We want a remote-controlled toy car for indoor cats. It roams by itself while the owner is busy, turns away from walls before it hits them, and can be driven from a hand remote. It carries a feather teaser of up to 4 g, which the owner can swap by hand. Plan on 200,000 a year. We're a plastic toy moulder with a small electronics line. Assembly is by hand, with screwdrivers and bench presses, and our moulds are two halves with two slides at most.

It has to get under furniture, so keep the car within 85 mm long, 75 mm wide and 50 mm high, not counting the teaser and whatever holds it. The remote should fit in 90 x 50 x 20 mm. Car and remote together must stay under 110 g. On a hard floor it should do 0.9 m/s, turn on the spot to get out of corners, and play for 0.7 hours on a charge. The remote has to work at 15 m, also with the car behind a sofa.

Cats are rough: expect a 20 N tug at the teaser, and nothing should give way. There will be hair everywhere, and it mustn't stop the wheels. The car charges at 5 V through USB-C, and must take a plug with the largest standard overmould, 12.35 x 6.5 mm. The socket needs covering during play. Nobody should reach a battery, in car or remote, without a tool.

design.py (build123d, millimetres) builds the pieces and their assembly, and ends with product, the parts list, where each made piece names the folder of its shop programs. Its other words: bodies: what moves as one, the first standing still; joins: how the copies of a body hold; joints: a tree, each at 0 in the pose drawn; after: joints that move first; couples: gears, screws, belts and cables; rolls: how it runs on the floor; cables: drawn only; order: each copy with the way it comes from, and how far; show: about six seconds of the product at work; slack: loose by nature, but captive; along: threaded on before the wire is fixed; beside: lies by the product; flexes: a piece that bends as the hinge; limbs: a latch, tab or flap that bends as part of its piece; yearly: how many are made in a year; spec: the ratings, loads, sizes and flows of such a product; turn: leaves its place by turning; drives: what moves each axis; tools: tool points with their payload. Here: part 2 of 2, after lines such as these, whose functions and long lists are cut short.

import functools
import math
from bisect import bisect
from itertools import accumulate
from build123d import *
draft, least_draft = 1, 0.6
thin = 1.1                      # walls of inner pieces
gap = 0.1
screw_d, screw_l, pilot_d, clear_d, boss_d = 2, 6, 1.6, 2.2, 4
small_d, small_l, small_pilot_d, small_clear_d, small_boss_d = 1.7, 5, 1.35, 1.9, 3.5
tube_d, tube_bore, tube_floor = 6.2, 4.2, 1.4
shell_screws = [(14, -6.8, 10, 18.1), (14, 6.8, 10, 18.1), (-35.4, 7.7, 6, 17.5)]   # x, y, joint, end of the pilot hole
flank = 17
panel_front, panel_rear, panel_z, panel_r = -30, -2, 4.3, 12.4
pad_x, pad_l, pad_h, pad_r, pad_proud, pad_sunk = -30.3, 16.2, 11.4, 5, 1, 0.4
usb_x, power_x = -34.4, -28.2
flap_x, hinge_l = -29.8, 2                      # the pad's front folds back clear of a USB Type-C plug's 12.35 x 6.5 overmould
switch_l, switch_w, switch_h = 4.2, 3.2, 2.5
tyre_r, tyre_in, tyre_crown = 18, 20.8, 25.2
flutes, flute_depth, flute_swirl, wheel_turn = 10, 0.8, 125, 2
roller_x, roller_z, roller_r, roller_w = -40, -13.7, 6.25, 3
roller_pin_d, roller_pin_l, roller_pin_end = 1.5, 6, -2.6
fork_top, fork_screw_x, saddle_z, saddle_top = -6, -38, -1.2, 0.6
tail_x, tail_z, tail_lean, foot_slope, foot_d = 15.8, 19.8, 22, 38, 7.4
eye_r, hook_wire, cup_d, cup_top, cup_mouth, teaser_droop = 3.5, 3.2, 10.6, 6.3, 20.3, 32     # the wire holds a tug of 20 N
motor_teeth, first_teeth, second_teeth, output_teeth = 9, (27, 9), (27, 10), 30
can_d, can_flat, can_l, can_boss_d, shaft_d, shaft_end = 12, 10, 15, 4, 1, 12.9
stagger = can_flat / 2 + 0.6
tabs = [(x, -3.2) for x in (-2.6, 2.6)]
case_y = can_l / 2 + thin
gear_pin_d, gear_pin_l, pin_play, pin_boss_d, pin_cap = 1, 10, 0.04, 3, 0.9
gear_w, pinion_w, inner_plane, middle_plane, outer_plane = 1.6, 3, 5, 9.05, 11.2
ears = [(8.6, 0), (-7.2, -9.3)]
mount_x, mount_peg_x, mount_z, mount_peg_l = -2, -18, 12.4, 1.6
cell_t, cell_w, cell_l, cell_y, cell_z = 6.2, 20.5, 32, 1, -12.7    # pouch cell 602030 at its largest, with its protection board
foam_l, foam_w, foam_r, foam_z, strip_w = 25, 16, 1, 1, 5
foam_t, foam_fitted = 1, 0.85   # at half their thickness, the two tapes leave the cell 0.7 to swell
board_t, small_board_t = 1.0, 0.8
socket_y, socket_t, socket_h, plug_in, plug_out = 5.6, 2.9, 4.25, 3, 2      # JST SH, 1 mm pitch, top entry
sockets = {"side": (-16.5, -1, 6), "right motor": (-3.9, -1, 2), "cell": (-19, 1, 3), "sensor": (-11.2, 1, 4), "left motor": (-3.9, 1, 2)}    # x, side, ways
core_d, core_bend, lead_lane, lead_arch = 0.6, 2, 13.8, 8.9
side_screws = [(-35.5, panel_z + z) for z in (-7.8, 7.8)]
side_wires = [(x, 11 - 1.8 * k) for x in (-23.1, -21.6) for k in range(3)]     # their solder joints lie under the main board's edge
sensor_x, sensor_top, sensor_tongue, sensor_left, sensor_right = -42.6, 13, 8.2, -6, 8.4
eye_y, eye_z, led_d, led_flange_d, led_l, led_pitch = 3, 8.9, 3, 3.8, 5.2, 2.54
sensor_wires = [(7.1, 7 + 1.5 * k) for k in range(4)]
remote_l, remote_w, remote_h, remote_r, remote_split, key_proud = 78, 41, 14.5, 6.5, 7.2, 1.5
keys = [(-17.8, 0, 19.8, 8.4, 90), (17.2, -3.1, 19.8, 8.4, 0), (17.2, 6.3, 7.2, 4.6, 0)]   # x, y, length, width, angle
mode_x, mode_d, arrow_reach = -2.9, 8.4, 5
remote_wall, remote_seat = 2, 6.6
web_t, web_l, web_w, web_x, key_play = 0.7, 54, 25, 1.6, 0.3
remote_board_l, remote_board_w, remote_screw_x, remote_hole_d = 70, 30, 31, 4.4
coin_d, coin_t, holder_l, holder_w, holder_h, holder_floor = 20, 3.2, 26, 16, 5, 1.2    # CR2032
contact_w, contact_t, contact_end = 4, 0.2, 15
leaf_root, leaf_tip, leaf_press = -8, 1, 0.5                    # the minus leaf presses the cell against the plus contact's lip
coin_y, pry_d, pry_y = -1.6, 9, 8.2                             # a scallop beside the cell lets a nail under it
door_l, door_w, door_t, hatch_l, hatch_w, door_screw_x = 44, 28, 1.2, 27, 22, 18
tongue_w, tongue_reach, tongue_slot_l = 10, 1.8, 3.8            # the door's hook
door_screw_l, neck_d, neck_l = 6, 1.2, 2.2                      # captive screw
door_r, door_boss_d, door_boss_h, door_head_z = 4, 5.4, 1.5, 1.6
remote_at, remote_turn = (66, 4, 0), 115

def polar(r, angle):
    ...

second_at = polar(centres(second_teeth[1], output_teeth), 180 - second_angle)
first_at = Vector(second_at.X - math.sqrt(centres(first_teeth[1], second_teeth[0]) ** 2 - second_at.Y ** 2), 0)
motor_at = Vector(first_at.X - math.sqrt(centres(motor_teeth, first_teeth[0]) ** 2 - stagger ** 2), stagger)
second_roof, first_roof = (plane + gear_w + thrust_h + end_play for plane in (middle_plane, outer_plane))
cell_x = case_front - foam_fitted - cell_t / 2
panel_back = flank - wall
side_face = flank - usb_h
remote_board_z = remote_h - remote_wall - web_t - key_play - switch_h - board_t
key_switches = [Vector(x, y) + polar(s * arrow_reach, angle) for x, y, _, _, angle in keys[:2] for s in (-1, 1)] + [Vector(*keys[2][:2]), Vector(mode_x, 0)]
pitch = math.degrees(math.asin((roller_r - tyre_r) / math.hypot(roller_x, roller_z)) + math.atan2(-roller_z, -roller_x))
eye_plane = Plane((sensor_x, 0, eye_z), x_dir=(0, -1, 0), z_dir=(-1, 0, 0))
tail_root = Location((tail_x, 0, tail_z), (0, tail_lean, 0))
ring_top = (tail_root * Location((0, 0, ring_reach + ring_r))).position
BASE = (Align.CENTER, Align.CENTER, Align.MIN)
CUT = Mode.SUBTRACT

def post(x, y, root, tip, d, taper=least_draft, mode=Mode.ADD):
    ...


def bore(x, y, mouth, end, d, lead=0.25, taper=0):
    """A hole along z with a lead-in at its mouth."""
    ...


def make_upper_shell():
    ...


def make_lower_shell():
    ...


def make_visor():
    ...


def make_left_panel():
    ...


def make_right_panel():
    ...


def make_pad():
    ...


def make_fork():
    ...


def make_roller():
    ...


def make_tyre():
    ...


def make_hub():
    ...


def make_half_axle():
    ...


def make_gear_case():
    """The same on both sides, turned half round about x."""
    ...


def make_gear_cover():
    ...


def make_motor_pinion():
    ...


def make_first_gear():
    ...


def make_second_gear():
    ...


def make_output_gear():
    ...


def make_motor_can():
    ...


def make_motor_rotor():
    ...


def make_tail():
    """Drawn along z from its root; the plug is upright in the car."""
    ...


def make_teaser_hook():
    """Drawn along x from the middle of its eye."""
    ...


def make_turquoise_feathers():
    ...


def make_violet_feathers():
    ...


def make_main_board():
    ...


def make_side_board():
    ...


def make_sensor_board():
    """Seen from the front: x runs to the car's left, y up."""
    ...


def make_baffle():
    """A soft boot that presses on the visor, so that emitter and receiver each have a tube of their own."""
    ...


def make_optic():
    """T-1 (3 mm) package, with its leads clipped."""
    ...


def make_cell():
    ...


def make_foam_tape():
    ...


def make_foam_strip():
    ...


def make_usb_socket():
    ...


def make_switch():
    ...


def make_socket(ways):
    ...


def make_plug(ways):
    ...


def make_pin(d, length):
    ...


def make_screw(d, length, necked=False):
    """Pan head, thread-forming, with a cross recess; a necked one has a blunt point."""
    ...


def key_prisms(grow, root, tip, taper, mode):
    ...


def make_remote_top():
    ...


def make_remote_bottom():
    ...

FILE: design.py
def make_cell_door():
    """One end hooks under the shell. The screw's thread is driven through the hole at the other, and its neck stays there; undone, it lifts the door."""
    end, ledge = -door_l / 2, door_t + thin + gap
    with BuildPart() as door:
        with BuildSketch():
            RectangleRounded(door_l, door_w, door_r)
        extrude(amount=door_t)
        with BuildSketch(Plane.XZ):
            Polygon((end, door_t), (end + door_t, door_t), (end + door_t, ledge + thin), (end - tongue_reach, ledge + thin),
                    (end - tongue_reach, ledge + 0.3), (end - tongue_reach + 0.6, ledge), (end, ledge), align=None)
        extrude(amount=tongue_w / 2, both=True)
        post(door_screw_x, 0, door_t, door_t + door_boss_h, door_boss_d, 0)
        post(door_screw_x, 0, 0, door_head_z, small_boss_d, 0, CUT)
        bore(door_screw_x, 0, door_head_z, door_t + door_boss_h, small_pilot_d, 0.15)
    return door.part


def make_keypad():
    ceiling, crown = remote_h - remote_wall, remote_h + key_proud
    with BuildPart() as pad:
        key_prisms(0, ceiling, crown, draft, Mode.ADD)
        fillet(pad.edges().group_by(Axis.Z)[-1], key_proud)
        for x, y, length, width, angle in keys[:2]:
            with Locations(Location((x, y, crown), (0, 0, angle))):
                Box(0.6, width + 1, 2 * key_proud - 0.6, mode=CUT)
            with BuildSketch(Plane.XY.offset(crown)):
                with Locations((x, y)):
                    with PolarLocations(arrow_reach, 2, angle):
                        RegularPolygon(2, 3)
            extrude(amount=-0.25, mode=CUT)
        # Web, and the frame on which it stands
        with BuildSketch(Plane.XY.offset(ceiling)) as web:
            with Locations((web_x, 0)):
                RectangleRounded(web_l, web_w, 6)
        extrude(amount=-web_t)
        with BuildSketch(Plane.XY.offset(ceiling - web_t)):
            with Locations((web_x, 0)):
                RectangleRounded(web_l, web_w, 6)
                RectangleRounded(web_l - 2, web_w - 2, 5, mode=CUT)
        extrude(amount=-switch_h - key_play)
    return pad.part


def make_remote_board():
    with BuildPart() as board:
        with BuildSketch():
            RectangleRounded(remote_board_l, remote_board_w, 13)
            with Locations((-remote_screw_x, 0), (remote_screw_x, 0)):
                Circle(remote_hole_d / 2, mode=CUT)
        extrude(amount=board_t)
    return board.part


def contact(*corners):
    """A strip of the holder, from its solder tab to the cell."""
    with BuildPart() as strip:
        with BuildSketch(Plane.XZ):
            Polygon(*corners, align=None)
        extrude(amount=contact_w / 2, both=True)
    return strip.part


def make_plus_contact():
    rim, face, t = coin_d / 2, holder_floor + coin_t, contact_t
    return contact((contact_end, 0), (contact_end, t), (rim + t, t), (rim + t, face + t), (rim - 0.5, face + t), (rim - 0.5, face), (rim, face), (rim, 0))


def make_minus_contact():
    """A leaf spring, drawn free."""
    top, t = holder_floor + leaf_press, contact_t
    return contact((-contact_end, 0), (leaf_root, 0), (-leaf_tip, top - t), (leaf_tip, top - t), (leaf_tip, top), (-leaf_tip, top), (leaf_root, t), (-contact_end, t))


def make_coin_holder():
    with BuildPart() as holder:
        Box(holder_l, holder_w, holder_h, align=BASE)
        post(0, 0, holder_floor, holder_h, coin_d + 0.3, 0, CUT)
        with Locations((-coin_d / 2 - 0.2, 0, holder_floor + coin_t)):  # the lip under which the cell is tucked
            Box(1.4, contact_w, holder_h - holder_floor - coin_t, align=BASE)
        with Locations((leaf_root, 0, 0)):  # the window in which the minus leaf flexes
            Box(leaf_tip - leaf_root + 5 * gap, contact_w + 4 * gap, holder_floor, align=(Align.MIN, Align.CENTER, Align.MIN), mode=CUT)
        add([make_plus_contact(), make_minus_contact()], mode=CUT)
    return holder.part


def make_coin_cell():
    with BuildPart() as coin:
        Cylinder(coin_d / 2, coin_t, align=BASE)
        chamfer(coin.edges().group_by(Axis.Z)[0], 0.5)
    return coin.part


# ---- Places
CAR = Rot(0, 0, 90) * Location((0, 0, tyre_r), (0, pitch, 0))  # the nose points to -y, the left flank to +x
LEFT, RIGHT = CAR * Rot(90, 0, 0), CAR * Rot(-90, 0, 0)
SIDES = (LEFT, RIGHT)
TEASER = CAR * Location(ring_top - Vector(0, 0, 0.55), (0, teaser_droop, 0))
SENSOR = CAR * Location(Plane((sensor_x + small_board_t, 0, 0), x_dir=(0, -1, 0), z_dir=(-1, 0, 0)))
REMOTE = Location(remote_at, (0, 0, remote_turn))
UNDER = Rot(180, 0, 0)
HOLDER = REMOTE * Location((0, coin_y, remote_board_z)) * UNDER


def meshed(turn, count, at, other_at, other_count):
    """How a gear at other_at is turned so that it meshes with the one at at."""
    line = math.degrees(math.atan2((other_at - at).Y, (other_at - at).X))
    return line + 180 + 180 / other_count - (turn - line) * count / other_count


second_turn = meshed(0, output_teeth, Vector(), second_at, second_teeth[1])
first_turn = meshed(second_turn, second_teeth[0], second_at, first_at, first_teeth[1])
motor_turn = meshed(first_turn, first_teeth[0], first_at, motor_at, motor_teeth)


def socket_place(name):
    x, side, _ = sockets[name]
    return CAR * Location((x, side * socket_y, mount_z + board_t), (0, 0, 90 + 90 * side))


if __name__ == "__main__":
    screw, small_screw = make_screw(screw_d, screw_l), make_screw(small_d, small_l)
    tyre, hub, half_axle, gear_cover = make_tyre(), make_hub(), make_half_axle(), make_gear_cover()
    can, rotor, pinion, gear_pin = make_motor_can(), make_motor_rotor(), make_motor_pinion(), make_pin(gear_pin_d, gear_pin_l)
    first_gear, second_gear, output_gear = make_first_gear(), make_second_gear(), make_output_gear()
    switch, optic = make_switch(), make_optic()
    foam_tape, foam_strip = make_foam_tape(), make_foam_strip()
    socket, plug = {ways: make_socket(ways) for ways in (2, 3, 4, 6)}, {ways: make_plug(ways) for ways in (2, 3, 4, 6)}
    assembly = Compound(children=[
        CAR * make_lower_shell(),  # Lower shell-1
        CAR * make_upper_shell(),  # Upper shell-1
        CAR * make_visor(),  # Visor-1
        LEFT * make_left_panel(),  # Left panel-1
        LEFT * make_right_panel(),  # Right panel-1
        LEFT * make_pad(),  # Pad-1
        CAR * make_fork(),  # Fork-1
        LEFT * Location((roller_x, roller_z, 0)) * make_roller(),  # Roller-1
        RIGHT * Location((roller_x, -roller_z, roller_pin_end)) * make_pin(roller_pin_d, roller_pin_l),  # Roller pin-1
        CAR * tail_root * make_tail(),  # Tail-1
        TEASER * make_teaser_hook(),  # Teaser hook-1
        TEASER * make_turquoise_feathers(),  # Turquoise feathers-1
        TEASER * make_violet_feathers(),  # Violet feathers-1
        *[side * Rot(0, 0, wheel_turn) * tyre for side in SIDES],  # Tyre
        *[side * Rot(0, 0, wheel_turn) * hub for side in SIDES],  # Hub
        *[side * half_axle for side in SIDES],  # Half axle
        LEFT * make_gear_case(),  # Gear case-1
        *[side * gear_cover for side in SIDES],  # Gear cover
        *[side * Location(motor_at) * can for side in SIDES],  # Motor can
        *[side * Location(motor_at) * rotor for side in SIDES],  # Motor rotor
        *[side * Location(motor_at, (0, 0, motor_turn)) * pinion for side in SIDES],  # Motor pinion
        *[side * Location(first_at, (0, 0, first_turn)) * first_gear for side in SIDES],  # First gear
        *[side * Location(second_at, (0, 0, second_turn)) * second_gear for side in SIDES],  # Second gear
        *[side * output_gear for side in SIDES],  # Output gear
        *[side * Location((at.X, at.Y, top + thin - gear_pin_l)) * gear_pin for side in SIDES for at, top in ((first_at, first_roof), (second_at, second_roof))],  # Gear pin
        *[side * Location((x, y, case_y + thin)) * small_screw for side in SIDES for x, y in ears],  # Cover screw
        CAR * Location((mount_x, 0, -mount_z - tube_floor)) * UNDER * screw,  # Drive screw-1
        *[CAR * Location((x, y, joint - tube_floor)) * UNDER * screw for x, y, joint, _ in shell_screws],  # Shell screw
        CAR * Location((fork_screw_x, 0, saddle_top)) * screw,  # Fork screw-1
        CAR * Location((cell_x, cell_y, cell_z)) * make_cell(),  # Cell-1
        *[CAR * Location((cell_x + side * cell_t / 2, cell_y, foam_z), (0, 90 * side, 0)) * foam_tape for side in (1, -1)],  # Foam tape
        *[CAR * Location((cell_x, cell_y, z)) * foam_strip for z in (cell_z - foam_t, cell_z + cell_l)],  # Foam strip
        CAR * Location((0, 0, mount_z)) * make_main_board(),  # Main board-1
        CAR * Location((mount_x, 0, mount_z + board_t)) * screw,  # Main board screw-1
        *[socket_place(name) * socket[2] for name in ("left motor", "right motor")],  # Motor socket
        *[socket_place(name) * plug[2] for name in ("left motor", "right motor")],  # Motor plug
        socket_place("cell") * socket[3],  # Cell socket-1
        socket_place("cell") * plug[3],  # Cell plug-1
        socket_place("sensor") * socket[4],  # Lead socket-1
        socket_place("sensor") * plug[4],  # Lead plug-1
        socket_place("side") * socket[6],  # Side socket-1
        socket_place("side") * plug[6],  # Side plug-1
        LEFT * Location((0, 0, side_face - small_board_t)) * make_side_board(),  # Side board-1
        LEFT * Location((usb_x, panel_z, side_face)) * make_usb_socket(),  # USB socket-1
        LEFT * Location((power_x, panel_z, side_face)) * switch,  # Power switch-1
        *[LEFT * Location((x, y, side_face - small_board_t)) * UNDER * small_screw for x, y in side_screws],  # Side board screw
        SENSOR * make_sensor_board(),  # Sensor board-1
        SENSOR * Location((eye_y, eye_z, small_board_t)) * optic,  # Infrared LED-1
        SENSOR * Location((-eye_y, eye_z, small_board_t)) * optic,  # Phototransistor-1
        CAR * eye_plane.location * make_baffle(),  # Baffle-1
        REMOTE * make_remote_bottom(),  # Remote bottom-1
        REMOTE * make_remote_top(),  # Remote top-1
        REMOTE * make_cell_door(),  # Cell door-1
        REMOTE * make_keypad(),  # Keypad-1
        REMOTE * Location((0, 0, remote_board_z)) * make_remote_board(),  # Remote board-1
        *[REMOTE * Location((at.X, at.Y, remote_board_z + board_t)) * switch for at in key_switches],  # Key switch
        HOLDER * make_coin_holder(),  # Coin holder-1
        HOLDER * make_plus_contact(),  # Plus contact-1
        HOLDER * make_minus_contact(),  # Minus contact-1
        HOLDER * Location((0, 0, holder_floor)) * make_coin_cell(),  # Coin cell-1
        *[REMOTE * Location((x, 0, remote_seat - tube_floor)) * UNDER * screw for x in (-remote_screw_x, remote_screw_x)],  # Remote screw
        REMOTE * Location((door_screw_x, 0, door_head_z)) * UNDER * make_screw(small_d, door_screw_l, necked=True),  # Door screw-1
    ])


# ---- The product
def at(x, y, z, frame=CAR):
    return list((frame * Location((x, y, z))).position)


def way(x, y, z, frame=CAR):
    return list(Vector(at(x, y, z, frame)) - frame.position)


def wire(finish, *corners):
    """One core, laid through these corners with round bends."""
    points = [Vector(c) for c in corners]
    runs = [(b - a).normalized() for a, b in zip(points, points[1:])]
    through = [(points[0], runs[0])]
    for corner, before, after in zip(points[1:], runs, runs[1:]):
        back = core_bend * math.tan(math.radians(before.get_angle(after)) / 2)
        through += [(corner - before * back, before), (corner + after * back, after)]
    through.append((points[-1], runs[-1]))
    through = [p for p, q in zip(through, through[1:]) if (p[0] - q[0]).length > 0.3] + through[-1:]
    return {"d": core_d, "finish": finish + " plastic", "through": [["frame", at(*p), way(*t)] for p, t in through]}


def arch(name, k):
    """The corners over which core k comes from the side, under the roof, and down into its plug."""
    x, side, ways = sockets[name]
    plug = Vector(x + k - (ways - 1) / 2, side * socket_y, mount_z + board_t + socket_h + plug_out)
    top = plug.Z + core_bend + gap / 2
    return Vector(plug.X, side * lead_arch, top), Vector(plug.X, plug.Y, top), plug


def riser(name, k, low):
    """Core k comes up between main board and panel."""
    corners = arch(name, k)
    x, y = corners[0].X, sockets[name][1] * lead_lane
    return (x, y, low), (x, y, mount_z + 4), *corners


def motor_lead(name, k, finish):
    side, (x, z) = sockets[name][1], tabs[1 - k]
    tab = Vector(motor_at.X + x, side * (can_l / 2 + 2), side * (stagger - z))
    if side > 0:
        return wire(finish, tab, (tab.X, lead_lane, tab.Z - 0.7 * k), *riser(name, k, tab.Z - 0.7 * k))
    lane, (foot, *rest) = -11.7 - 0.8 * k, riser(name, k, tab.Z + 1.8 - 1.2 * k)
    return wire(finish, tab, (tab.X, lane, tab.Z), (foot[0] - 3.5, lane, tab.Z + 0.6 - 0.8 * k), foot, *rest)


def side_lead(k, finish):
    (x, z), lane = side_wires[k], -12.6 - 0.7 * (k % 3)
    return wire(finish, (x, -side_face, z), (x, lane, z), (x, lane, mount_z + 4 - 0.5 * (k // 3)), *arch("side", k))


def sensor_lead(k, finish):
    (y, z), level = sensor_wires[k], 9.6 + 0.7 * k
    return wire(finish, (sensor_x + small_board_t, y, z), (-40.2, y, z), (-38.2, 11.4, (z + level) / 2), (-34, lead_lane, level), *riser("sensor", 3 - k, level))


def cell_lead(k, finish):
    (_, top, plug), y, z = arch("cell", k), socket_y + 2 * core_bend + gap, 17.6 - 0.8 * k
    return wire(finish, (cell_x + cell_t / 2, y, z), (top.X, y, z), (top.X, y, top.Z), top, plug)


def key_limbs():
    """The remote's keys tip on their web, by their play and the switch's travel; each rocker is two keys."""
    ceiling = remote_h - remote_wall
    shapes = [(length / 2, width, angle + turn) for _, _, length, width, angle in keys[:2] for turn in (180, 0)] + [keys[2][2:], (mode_d, mode_d, 0)]
    for name, place, (length, width, angle) in zip(("back", "forward", "left", "right", "speed", "mode"), key_switches, shapes):
        half = Vector(*((width, length) if angle % 180 else (length, width))) / 2
        low, high, root = place - half, place + half, place - polar(arrow_reach, angle)
        yield {"name": f"{name} key", "of": "Keypad-1", "box": [[low.X, low.Y, ceiling - web_t - gap], [high.X, high.Y, remote_h + key_proud + gap]],
               "at": at(root.X, root.Y, ceiling, REMOTE), "axis": way(*polar(1, angle + 90), REMOTE), "range": [0, 6]}


def made(name, material, finish, **more):
    return {name: {"folder": name.lower().replace(" ", "_"), "material": material, "finish": finish, **more}}


def bought(name, what, material, finish, grams, **more):
    return {name: {"bought": what, "material": material, "finish": finish, "grams": grams, **more}}


def both(*names):
    return [f"{name}-{k}" for name in names for k in (1, 2)]


WHITE, GREY, TURQUOISE = "#f2f2f0 plastic", "#8b8b88 plastic", "#4fd8d0 rubber"
MOTOR = "brushed DC motor N20, bare can 12 x 10 x 15, knurled 1 mm shaft, 3.7 V, 16000 rpm, 0.45 mN m and 0.35 A at stall"
COIN_HOLDER = "CR2032 holder, surface mount"
UP, DOWN, ACROSS, BACK_ACROSS = way(0, 0, 1), way(0, 0, -1), [1, 0, 0], [-1, 0, 0]
HANDS = [("left", 1, LEFT), ("right", 2, RIGHT)]
SOCKETS = [*both("Motor socket"), "Cell socket-1", "Lead socket-1", "Side socket-1"]

product = {
    "name": "Remote-control cat toy car",
    "yearly": 200000,
    "pieces": {
        **made("Lower shell", "ABS", WHITE), **made("Upper shell", "ABS", WHITE), **made("Visor", "PC", "#050506 plastic", set=True),
        **made("Left panel", "ABS", GREY), **made("Right panel", "ABS", GREY), **made("Pad", "silicone", TURQUOISE),
        **made("Fork", "ABS", GREY), **made("Roller", "acetal (POM)", GREY),
        **made("Tail", "TPU", GREY), **made("Teaser hook", "PA6", GREY),
        **made("Tyre", "silicone", TURQUOISE), **made("Hub", "ABS", WHITE), **made("Half axle", "bolt steel 23MnB4", "nickel"),
        **made("Gear case", "acetal (POM)", "#4a4a4c plastic"), **made("Gear cover", "acetal (POM)", "#4a4a4c plastic"),
        **made("Motor pinion", "acetal (POM)", "white plastic"), **made("First gear", "PA6", "#e6dcb4 plastic"),
        **made("Second gear", "acetal (POM)", "white plastic"), **made("Output gear", "PA6", "#e6dcb4 plastic"),
        **made("Main board", "FR4", "green"), **made("Side board", "FR4", "green"), **made("Sensor board", "FR4", "green"),
        **made("Baffle", "silicone", "black rubber"), **made("Foam tape", "foam", "dark grey foam"), **made("Foam strip", "foam", "dark grey foam"),
        **made("Remote bottom", "ABS", WHITE), **made("Remote top", "ABS", WHITE), **made("Cell door", "ABS", WHITE),
        **made("Keypad", "silicone", "#8b8b88 rubber"), **made("Remote board", "FR4", "green"),
        **bought("Turquoise feathers", "tuft of dyed feathers, bound, turquoise", "felt", "#7fdbe6 felt", 0.3),
        **bought("Violet feathers", "tuft of dyed feathers, bound, violet", "felt", "#8288e6 felt", 0.3),
        **bought("Motor can", MOTOR, "steel", "zinc steel", 3.8), **bought("Motor rotor", MOTOR, "copper", "copper", 1.4),
        **bought("Cell", "lithium polymer cell 602030, 3.7 V 300 mAh, with protection circuit and thermistor", "aluminium", "aluminium", 7),
        **bought("Motor socket", "JST SH socket BM02B, top entry, 2 ways, 1 A", "PA6", "#eee6cf plastic", 0.06), **bought("Motor plug", "JST SH plug SHR-02, 2 ways, 1 A", "PA6", "white plastic", 0.03),
        **bought("Cell socket", "JST SH socket BM03B, top entry, 3 ways, 1 A", "PA6", "#eee6cf plastic", 0.08), **bought("Cell plug", "JST SH plug SHR-03, 3 ways, 1 A", "PA6", "white plastic", 0.04),
        **bought("Lead socket", "JST SH socket BM04B, top entry, 4 ways, 1 A", "PA6", "#eee6cf plastic", 0.1), **bought("Lead plug", "JST SH plug SHR-04, 4 ways, 1 A", "PA6", "white plastic", 0.05),
        **bought("Side socket", "JST SH socket BM06B, top entry, 6 ways, 1 A", "PA6", "#eee6cf plastic", 0.14), **bought("Side plug", "JST SH plug SHR-06, 6 ways, 1 A", "PA6", "white plastic", 0.07),
        **bought("USB socket", "USB Type-C receptacle, 6 pins, upright, 5 V 3 A", "stainless steel 304", "nickel", 0.5),
        **bought("Power switch", "tactile switch PTS810, 4.2 x 3.2, 16 V 50 mA", "PA6", "black plastic", 0.06),
        **bought("Key switch", "tactile switch PTS810, 4.2 x 3.2, 16 V 50 mA", "PA6", "black plastic", 0.06),
        **bought("Infrared LED", "infrared LED, 3 mm, 940 nm, 20 mA, 0.03 W", "acrylic", "clear", 0.1),
        **bought("Phototransistor", "phototransistor SFH309FA, 3 mm, daylight filter", "acrylic", "black plastic", 0.1),
        **bought("Coin holder", COIN_HOLDER, "PA6", "black plastic", 0.8),
        **bought("Plus contact", COIN_HOLDER, "phosphor bronze", "nickel", 0.06, flexible=True), **bought("Minus contact", COIN_HOLDER, "phosphor bronze", "nickel", 0.1, flexible=True),
        **bought("Coin cell", "lithium coin cell CR2032, 3 V", "stainless steel 304", "nickel", 3),
        "Roller pin": {"bought": f"ISO2338 {roller_pin_d}x{roller_pin_l}"}, "Gear pin": {"bought": f"ISO2338 {gear_pin_d}x{gear_pin_l}"},
        **{name: {"bought": f"TAPPING {screw_d}x{screw_l}"} for name in ("Shell screw", "Fork screw", "Drive screw", "Main board screw", "Remote screw")},
        **{name: {"bought": f"TAPPING {small_d}x{small_l}"} for name in ("Cover screw", "Side board screw")},
        **bought("Door screw", f"captive thread-forming screw {small_d} x {door_screw_l}, pan head, cross recess, necked shank", "steel", "zinc steel", 0.15,
                 threads=[{"male": True, "d": small_d, "pitch": -0.45 * small_d, "from": [0, 0, -neck_l], "to": [0, 0, -door_screw_l]}]),
    },
    "bodies": {
        "frame": ["Lower shell-1"],
        **{f"{hand} {body}": [f"{name}-{k}" for name in names] for hand, k, _ in HANDS for body, names in (
            ("wheel", ("Half axle", "Output gear", "Hub", "Tyre")), ("second gear", ("Second gear",)), ("first gear", ("First gear",)), ("rotor", ("Motor rotor", "Motor pinion")))},
        "roller": ["Roller-1"], "tail": ["Tail-1"], "teaser": ["Teaser hook-1", "Turquoise feathers-1", "Violet feathers-1"],
    },
    "joins": [
        *[[f"{a}-{k}", f"{b}-{k}", how] for k in (1, 2) for a, b, how in (
            ("Half axle", "Output gear", "press"), ("Half axle", "Hub", "press"), ("Tyre", "Hub", "snap"), ("Motor rotor", "Motor pinion", "press"),
            ("Motor plug", "Motor socket", "press"))],
        *[[f"Motor can-{k}", "Gear case-1", "press"] for k in (1, 2)], ["Left panel-1", "Gear cover-1", "press"], ["Right panel-1", "Gear cover-2", "press"],
        ["Visor-1", "Upper shell-1", "stake"], ["Roller pin-1", "Fork-1", "press"], ["Tail-1", "Upper shell-1", "snap"],
        ["Turquoise feathers-1", "Teaser hook-1", "glue"], ["Violet feathers-1", "Teaser hook-1", "glue"], *[[copy, "Cell-1", "glue"] for copy in both("Foam tape", "Foam strip")],
        *[[copy, "Main board-1", "solder"] for copy in SOCKETS], *[[f"{name} plug-1", f"{name} socket-1", "press"] for name in ("Cell", "Lead", "Side")],
        ["USB socket-1", "Side board-1", "solder"], ["Power switch-1", "Side board-1", "solder"],
        ["Infrared LED-1", "Sensor board-1", "solder"], ["Phototransistor-1", "Sensor board-1", "solder"],
        ["Baffle-1", "Infrared LED-1", "press"], ["Baffle-1", "Phototransistor-1", "press"],
        *[[f"Key switch-{k}", "Remote board-1", "solder"] for k in range(1, 7)], *[[f"{pole} contact-1", "Remote board-1", "solder"] for pole in ("Plus", "Minus")],
        ["Coin cell-1", "Coin holder-1", "snap"], ["Coin cell-1", "Plus contact-1", "snap"],
    ],
    "joints": [
        *[{"name": f"{hand} {body}", "type": "hinge", "on": "frame", "moves": f"{hand} {body}", "at": at(place.X, place.Y, z, side), "axis": ACROSS} for hand, _, side in HANDS
          for body, place, z in (("wheel", Vector(), case_y + 2), ("second gear", second_at, middle_plane), ("first gear", first_at, outer_plane), ("rotor", motor_at, can_l / 2))],
        {"name": "roller", "type": "hinge", "on": "frame", "moves": "roller", "at": at(roller_x, 0, roller_z), "axis": ACROSS},
        # The tail bends every way along its stem, and the teaser swings up by itself where it meets the floor
        {"name": "tail", "type": "hinge", "on": "frame", "moves": "tail", "at": at(tail_x, 0, tail_z), "axis": ACROSS, "range": [-40, 40], "after": {"teaser.turn": 40}, "flexes": "Tail-1"},
        {"name": "teaser", "type": "ball", "on": "tail", "moves": "teaser", "at": at(*ring_top), "axis": ACROSS, "slack": True},
    ],
    "limbs": [{"name": "socket flap", "of": "Pad-1", "box": [[pad_x - pad_l, panel_z - pad_h, panel_back - 1], [flap_x - gap, panel_z + pad_h, flank + 2 * pad_proud]],
               "at": at(flap_x, panel_z, flank + pad_proud, LEFT), "axis": UP, "range": [0, 135]}, *key_limbs()],
    "couples": [{"follows": f"{hand} {follower}", "drive": f"{hand} {driver}", "ratio": -wheel / pinion, "between": [f"{a}-{k}", f"{b}-{k}"]} for hand, k, _ in HANDS
                for follower, driver, wheel, pinion, a, b in (
                    ("second gear", "wheel", output_teeth, second_teeth[1], "Second gear", "Output gear"),
                    ("first gear", "second gear", second_teeth[0], first_teeth[1], "First gear", "Second gear"),
                    ("rotor", "first gear", first_teeth[0], motor_teeth, "Motor pinion", "First gear"))],
    # 27:1 at 73%: the wheel stalls at 8.9 mN m, gives the rated 3 at 390 rpm, and runs at 480 rpm, or 0.9 m/s, on a hard floor.
    "drives": [{"joint": f"{hand} wheel", "by": [f"Motor can-{k}", f"Motor rotor-{k}"], "rated": 0.003, "peak": 0.0089, "speed": 2880} for hand, k, _ in HANDS],
    "rolls": {"along": [0, -1, 0], "wheels": [["left wheel", "Tyre-1"], ["right wheel", "Tyre-2"], ["roller", "Roller-1"]]},
    "tools": [{"on": "Tail-1", "at": at(*ring_top), "payload_kg": 0.004}],
    "beside": ["Remote bottom-1"],
    # Rails: VBUS 5 V 0.25 A, from the USB-C socket through the side lead to the charger, at the main board's rear and 30 mm from the cell;
    # VBAT 3.7 V, 0.4 A in lively play and 0.74 A at most, from the cell to the bridges; 3.3 V 50 mA, from the main board's regulator to controller, radio and sensors.
    # Each motor has two cores and one bridge of the DRV8847, which caps the surge of a reversal at 0.35 A. The controller reads each bridge's shunt:
    # over 0.23 A for 0.5 s is a stall, which warms the motor by 0.3 K; it then stops and backs off, and goes to sleep after three tries.
    # The cell has three cores: plus, minus, thermistor. The thermistor is live in play too: it stops the motors at 50 C, and charging outside 1 to 44 C.
    # The side lead carries VBUS, ground, VBAT, the power key's line, which also lights the red low-charge lamp, and the lines of the blue and the green lamp.
    # All three lamps shine through the pad: blue is smart mode or charging, green is normal mode or full.
    # The sensor lead carries 3.3 V, ground, emitter and receiver. The controller knows a low cell by its own supply sagging.
    # The power key puts bridges, radio and controller to sleep.
    # The remote has no leads. It works down to 2.2 V of its 3 V coin cell, and a 100 uF capacitor gives the 20 mA of each 0.5 ms packet.
    # The solder and the dab of glue that relieves each soldered end aren't drawn
    "cables": [
        *[motor_lead(f"{hand} motor", k, finish) for hand, _, _ in HANDS for k, finish in enumerate(("red", "blue"))],
        *[cell_lead(k, finish) for k, finish in enumerate(("white", "black", "red"))],
        *[side_lead(k, finish) for k, finish in enumerate(("yellow", "blue", "green", "orange", "red", "black"))],
        *[sensor_lead(k, finish) for k, finish in enumerate(("red", "black", "yellow", "green"))],
    ],
    "order": [  # leads are soldered on and gears greased before their groups go in, which the steps leave out
        *[{"group": f"{hand} axle", "steps": [{"put": [f"Half axle-{k}"]}, {"put": [f"Output gear-{k}"], "from": way(0, 0, -1, side), "travel": 10}]} for hand, k, side in HANDS],
        *[{"group": f"{hand} motor", "steps": [{"put": [f"Motor can-{k}", f"Motor rotor-{k}"]}, {"put": [f"Motor pinion-{k}"], "from": way(0, 0, 1, side), "travel": 6}]} for hand, k, side in HANDS],
        {"group": "side board", "steps": [{"put": ["Side board-1"]}, {"put": ["USB socket-1", "Power switch-1"], "from": ACROSS, "travel": 8}]},
        {"group": "left flank", "steps": [
            {"put": ["Left panel-1"]},  # the pad goes through it from behind, flap first, and is swung flat
            {"put": ["Pad-1"], "turn": {"at": at(flap_x, panel_z, panel_back, LEFT), "axis": UP, "angle": 45}, "path": [way(1, 0, 1, LEFT), way(8, 0, -8, LEFT)]},
            {"put": ["@side board"], "from": BACK_ACROSS, "travel": 12}, {"put": both("Side board screw"), "from": BACK_ACROSS, "travel": 10}]},
        {"group": "drive", "steps": [
            {"put": ["Gear case-1"]},
            *[{"put": [f"@{hand} motor"], "from": way(0, 0, -1, side), "travel": 25} for hand, _, side in HANDS],
            *[{"put": copies, "from": way(0, 0, 1, side), "travel": 25} for hand, k, side in HANDS for copies in (
                [f"Gear pin-{2 * k - 1}", f"Gear pin-{2 * k}"], [f"@{hand} axle"], [f"Second gear-{k}"], [f"First gear-{k}"],
                [f"Gear cover-{k}"], [f"Cover screw-{2 * k - 1}", f"Cover screw-{2 * k}"])],
            {"put": ["@left flank"], "from": ACROSS, "travel": 25}, {"put": ["Right panel-1"], "from": BACK_ACROSS, "travel": 25}]},
        {"group": "main board", "steps": [{"put": ["Main board-1"]}, {"put": SOCKETS, "from": UP, "travel": 6}]},
        {"group": "upper shell", "steps": [{"put": ["Upper shell-1"]}, {"put": ["Visor-1"], "from": UP, "travel": 25}]},
        {"group": "sensor", "steps": [
            {"put": ["Sensor board-1"]}, {"put": ["Infrared LED-1", "Phototransistor-1"], "from": way(-1, 0, 0), "travel": 6}, {"put": ["Baffle-1"], "from": way(-1, 0, 0), "travel": 8}]},
        {"group": "cell", "steps": [{"put": ["Cell-1"]}, *[{"put": [copy], "from": side, "travel": 5} for copy, side in zip(both("Foam tape", "Foam strip"), (way(1, 0, 0), way(-1, 0, 0), DOWN, UP))]]},
        {"group": "roller", "steps": [{"put": ["Fork-1"]}, {"put": ["Roller-1"], "from": DOWN, "travel": 15}, {"put": ["Roller pin-1"], "from": BACK_ACROSS, "travel": 10}]},
        *[{"group": f"{hand} wheel", "steps": [{"put": [f"Hub-{k}"]}, {"put": [f"Tyre-{k}"], "from": way(0, 0, 1, side), "travel": 16}]} for hand, k, side in HANDS],
        {"group": "teaser", "steps": [{"put": ["Teaser hook-1"]}, *[{"put": [f"{colour} feathers-1"], "from": way(1, 0, 0, TEASER), "travel": 15} for colour in ("Turquoise", "Violet")]]},
        {"group": "remote board", "steps": [
            {"put": ["Remote board-1"]}, {"put": [f"Key switch-{k}" for k in range(1, 7)], "from": [0, 0, 1], "travel": 5}, {"put": ["Coin holder-1", "Plus contact-1", "Minus contact-1"], "from": [0, 0, -1], "travel": 8}]},
        {"group": "remote", "steps": [
            {"put": ["Remote top-1"]},
            *[{"put": copies, "from": [0, 0, -1], "travel": 18} for copies in (
                ["Keypad-1"], ["@remote board"], ["Remote bottom-1"], both("Remote screw"), ["Coin cell-1"])],
            {"put": ["Cell door-1"], "turn": {"at": at(-door_l / 2, 0, 0, REMOTE), "axis": way(0, 1, 0, REMOTE), "angle": 40}, "from": [0, 0, -1], "travel": 8},
            {"put": ["Door screw-1"], "from": [0, 0, -1], "travel": 10}]},
        {"put": ["Lower shell-1"]},
        {"put": ["@roller"], "from": DOWN, "travel": 22}, {"put": ["Fork screw-1"], "from": UP, "travel": 12},
        {"put": ["@drive"], "from": UP, "travel": 40}, {"put": ["Drive screw-1"], "from": DOWN, "travel": 12},
        {"put": ["@cell"], "from": UP, "travel": 40}, {"put": ["@sensor"], "from": UP, "travel": 25},
        {"put": ["@main board"], "from": UP, "travel": 15}, {"put": ["Main board screw-1"], "from": UP, "travel": 12},
        *[{"put": copies, "from": UP, "travel": 12} for copies in ([*both("Motor plug"), "Lead plug-1", "Side plug-1"], ["Cell plug-1"])],
        {"put": ["@upper shell"], "from": UP, "travel": 30}, {"put": [f"Shell screw-{k}" for k in (1, 2, 3)], "from": DOWN, "travel": 30},
        *[{"put": [f"@{hand} wheel"], "from": way(0, 0, 1, side), "travel": 16} for hand, _, side in HANDS],
        {"put": ["Tail-1"], "from": UP, "travel": 15}, {"put": ["@teaser"], "from": UP, "travel": 14},
        {"put": ["@remote"], "from": [0, 0, 1], "travel": 30},
    ],
    "show": [
        {"move": {"roll": 110, "tail": -12, "teaser.turn": 14}, "seconds": 1.6},
        {"move": {"tail": 14, "teaser.turn": -16}, "seconds": 0.7},
        {"move": {"roll": 20, "tail": 6, "teaser.turn": -8}, "seconds": 1.3},
        {"move": {"roll": 80, "tail": -14, "teaser.turn": 16}, "seconds": 1},
        {"move": {"roll": 0, "tail": 0, "teaser.turn": 0}, "seconds": 1.4},
    ],
    "spec": {"grams": 95, "volts": 3.7, "watts": 1.5, "run_hours": 0.7,
             "loads": [{"on": "Tail-1", "newtons": 20, "way": way(0, 0, 1, CAR * tail_root), "at": at(*ring_top)}]},  # a cat's tug
}
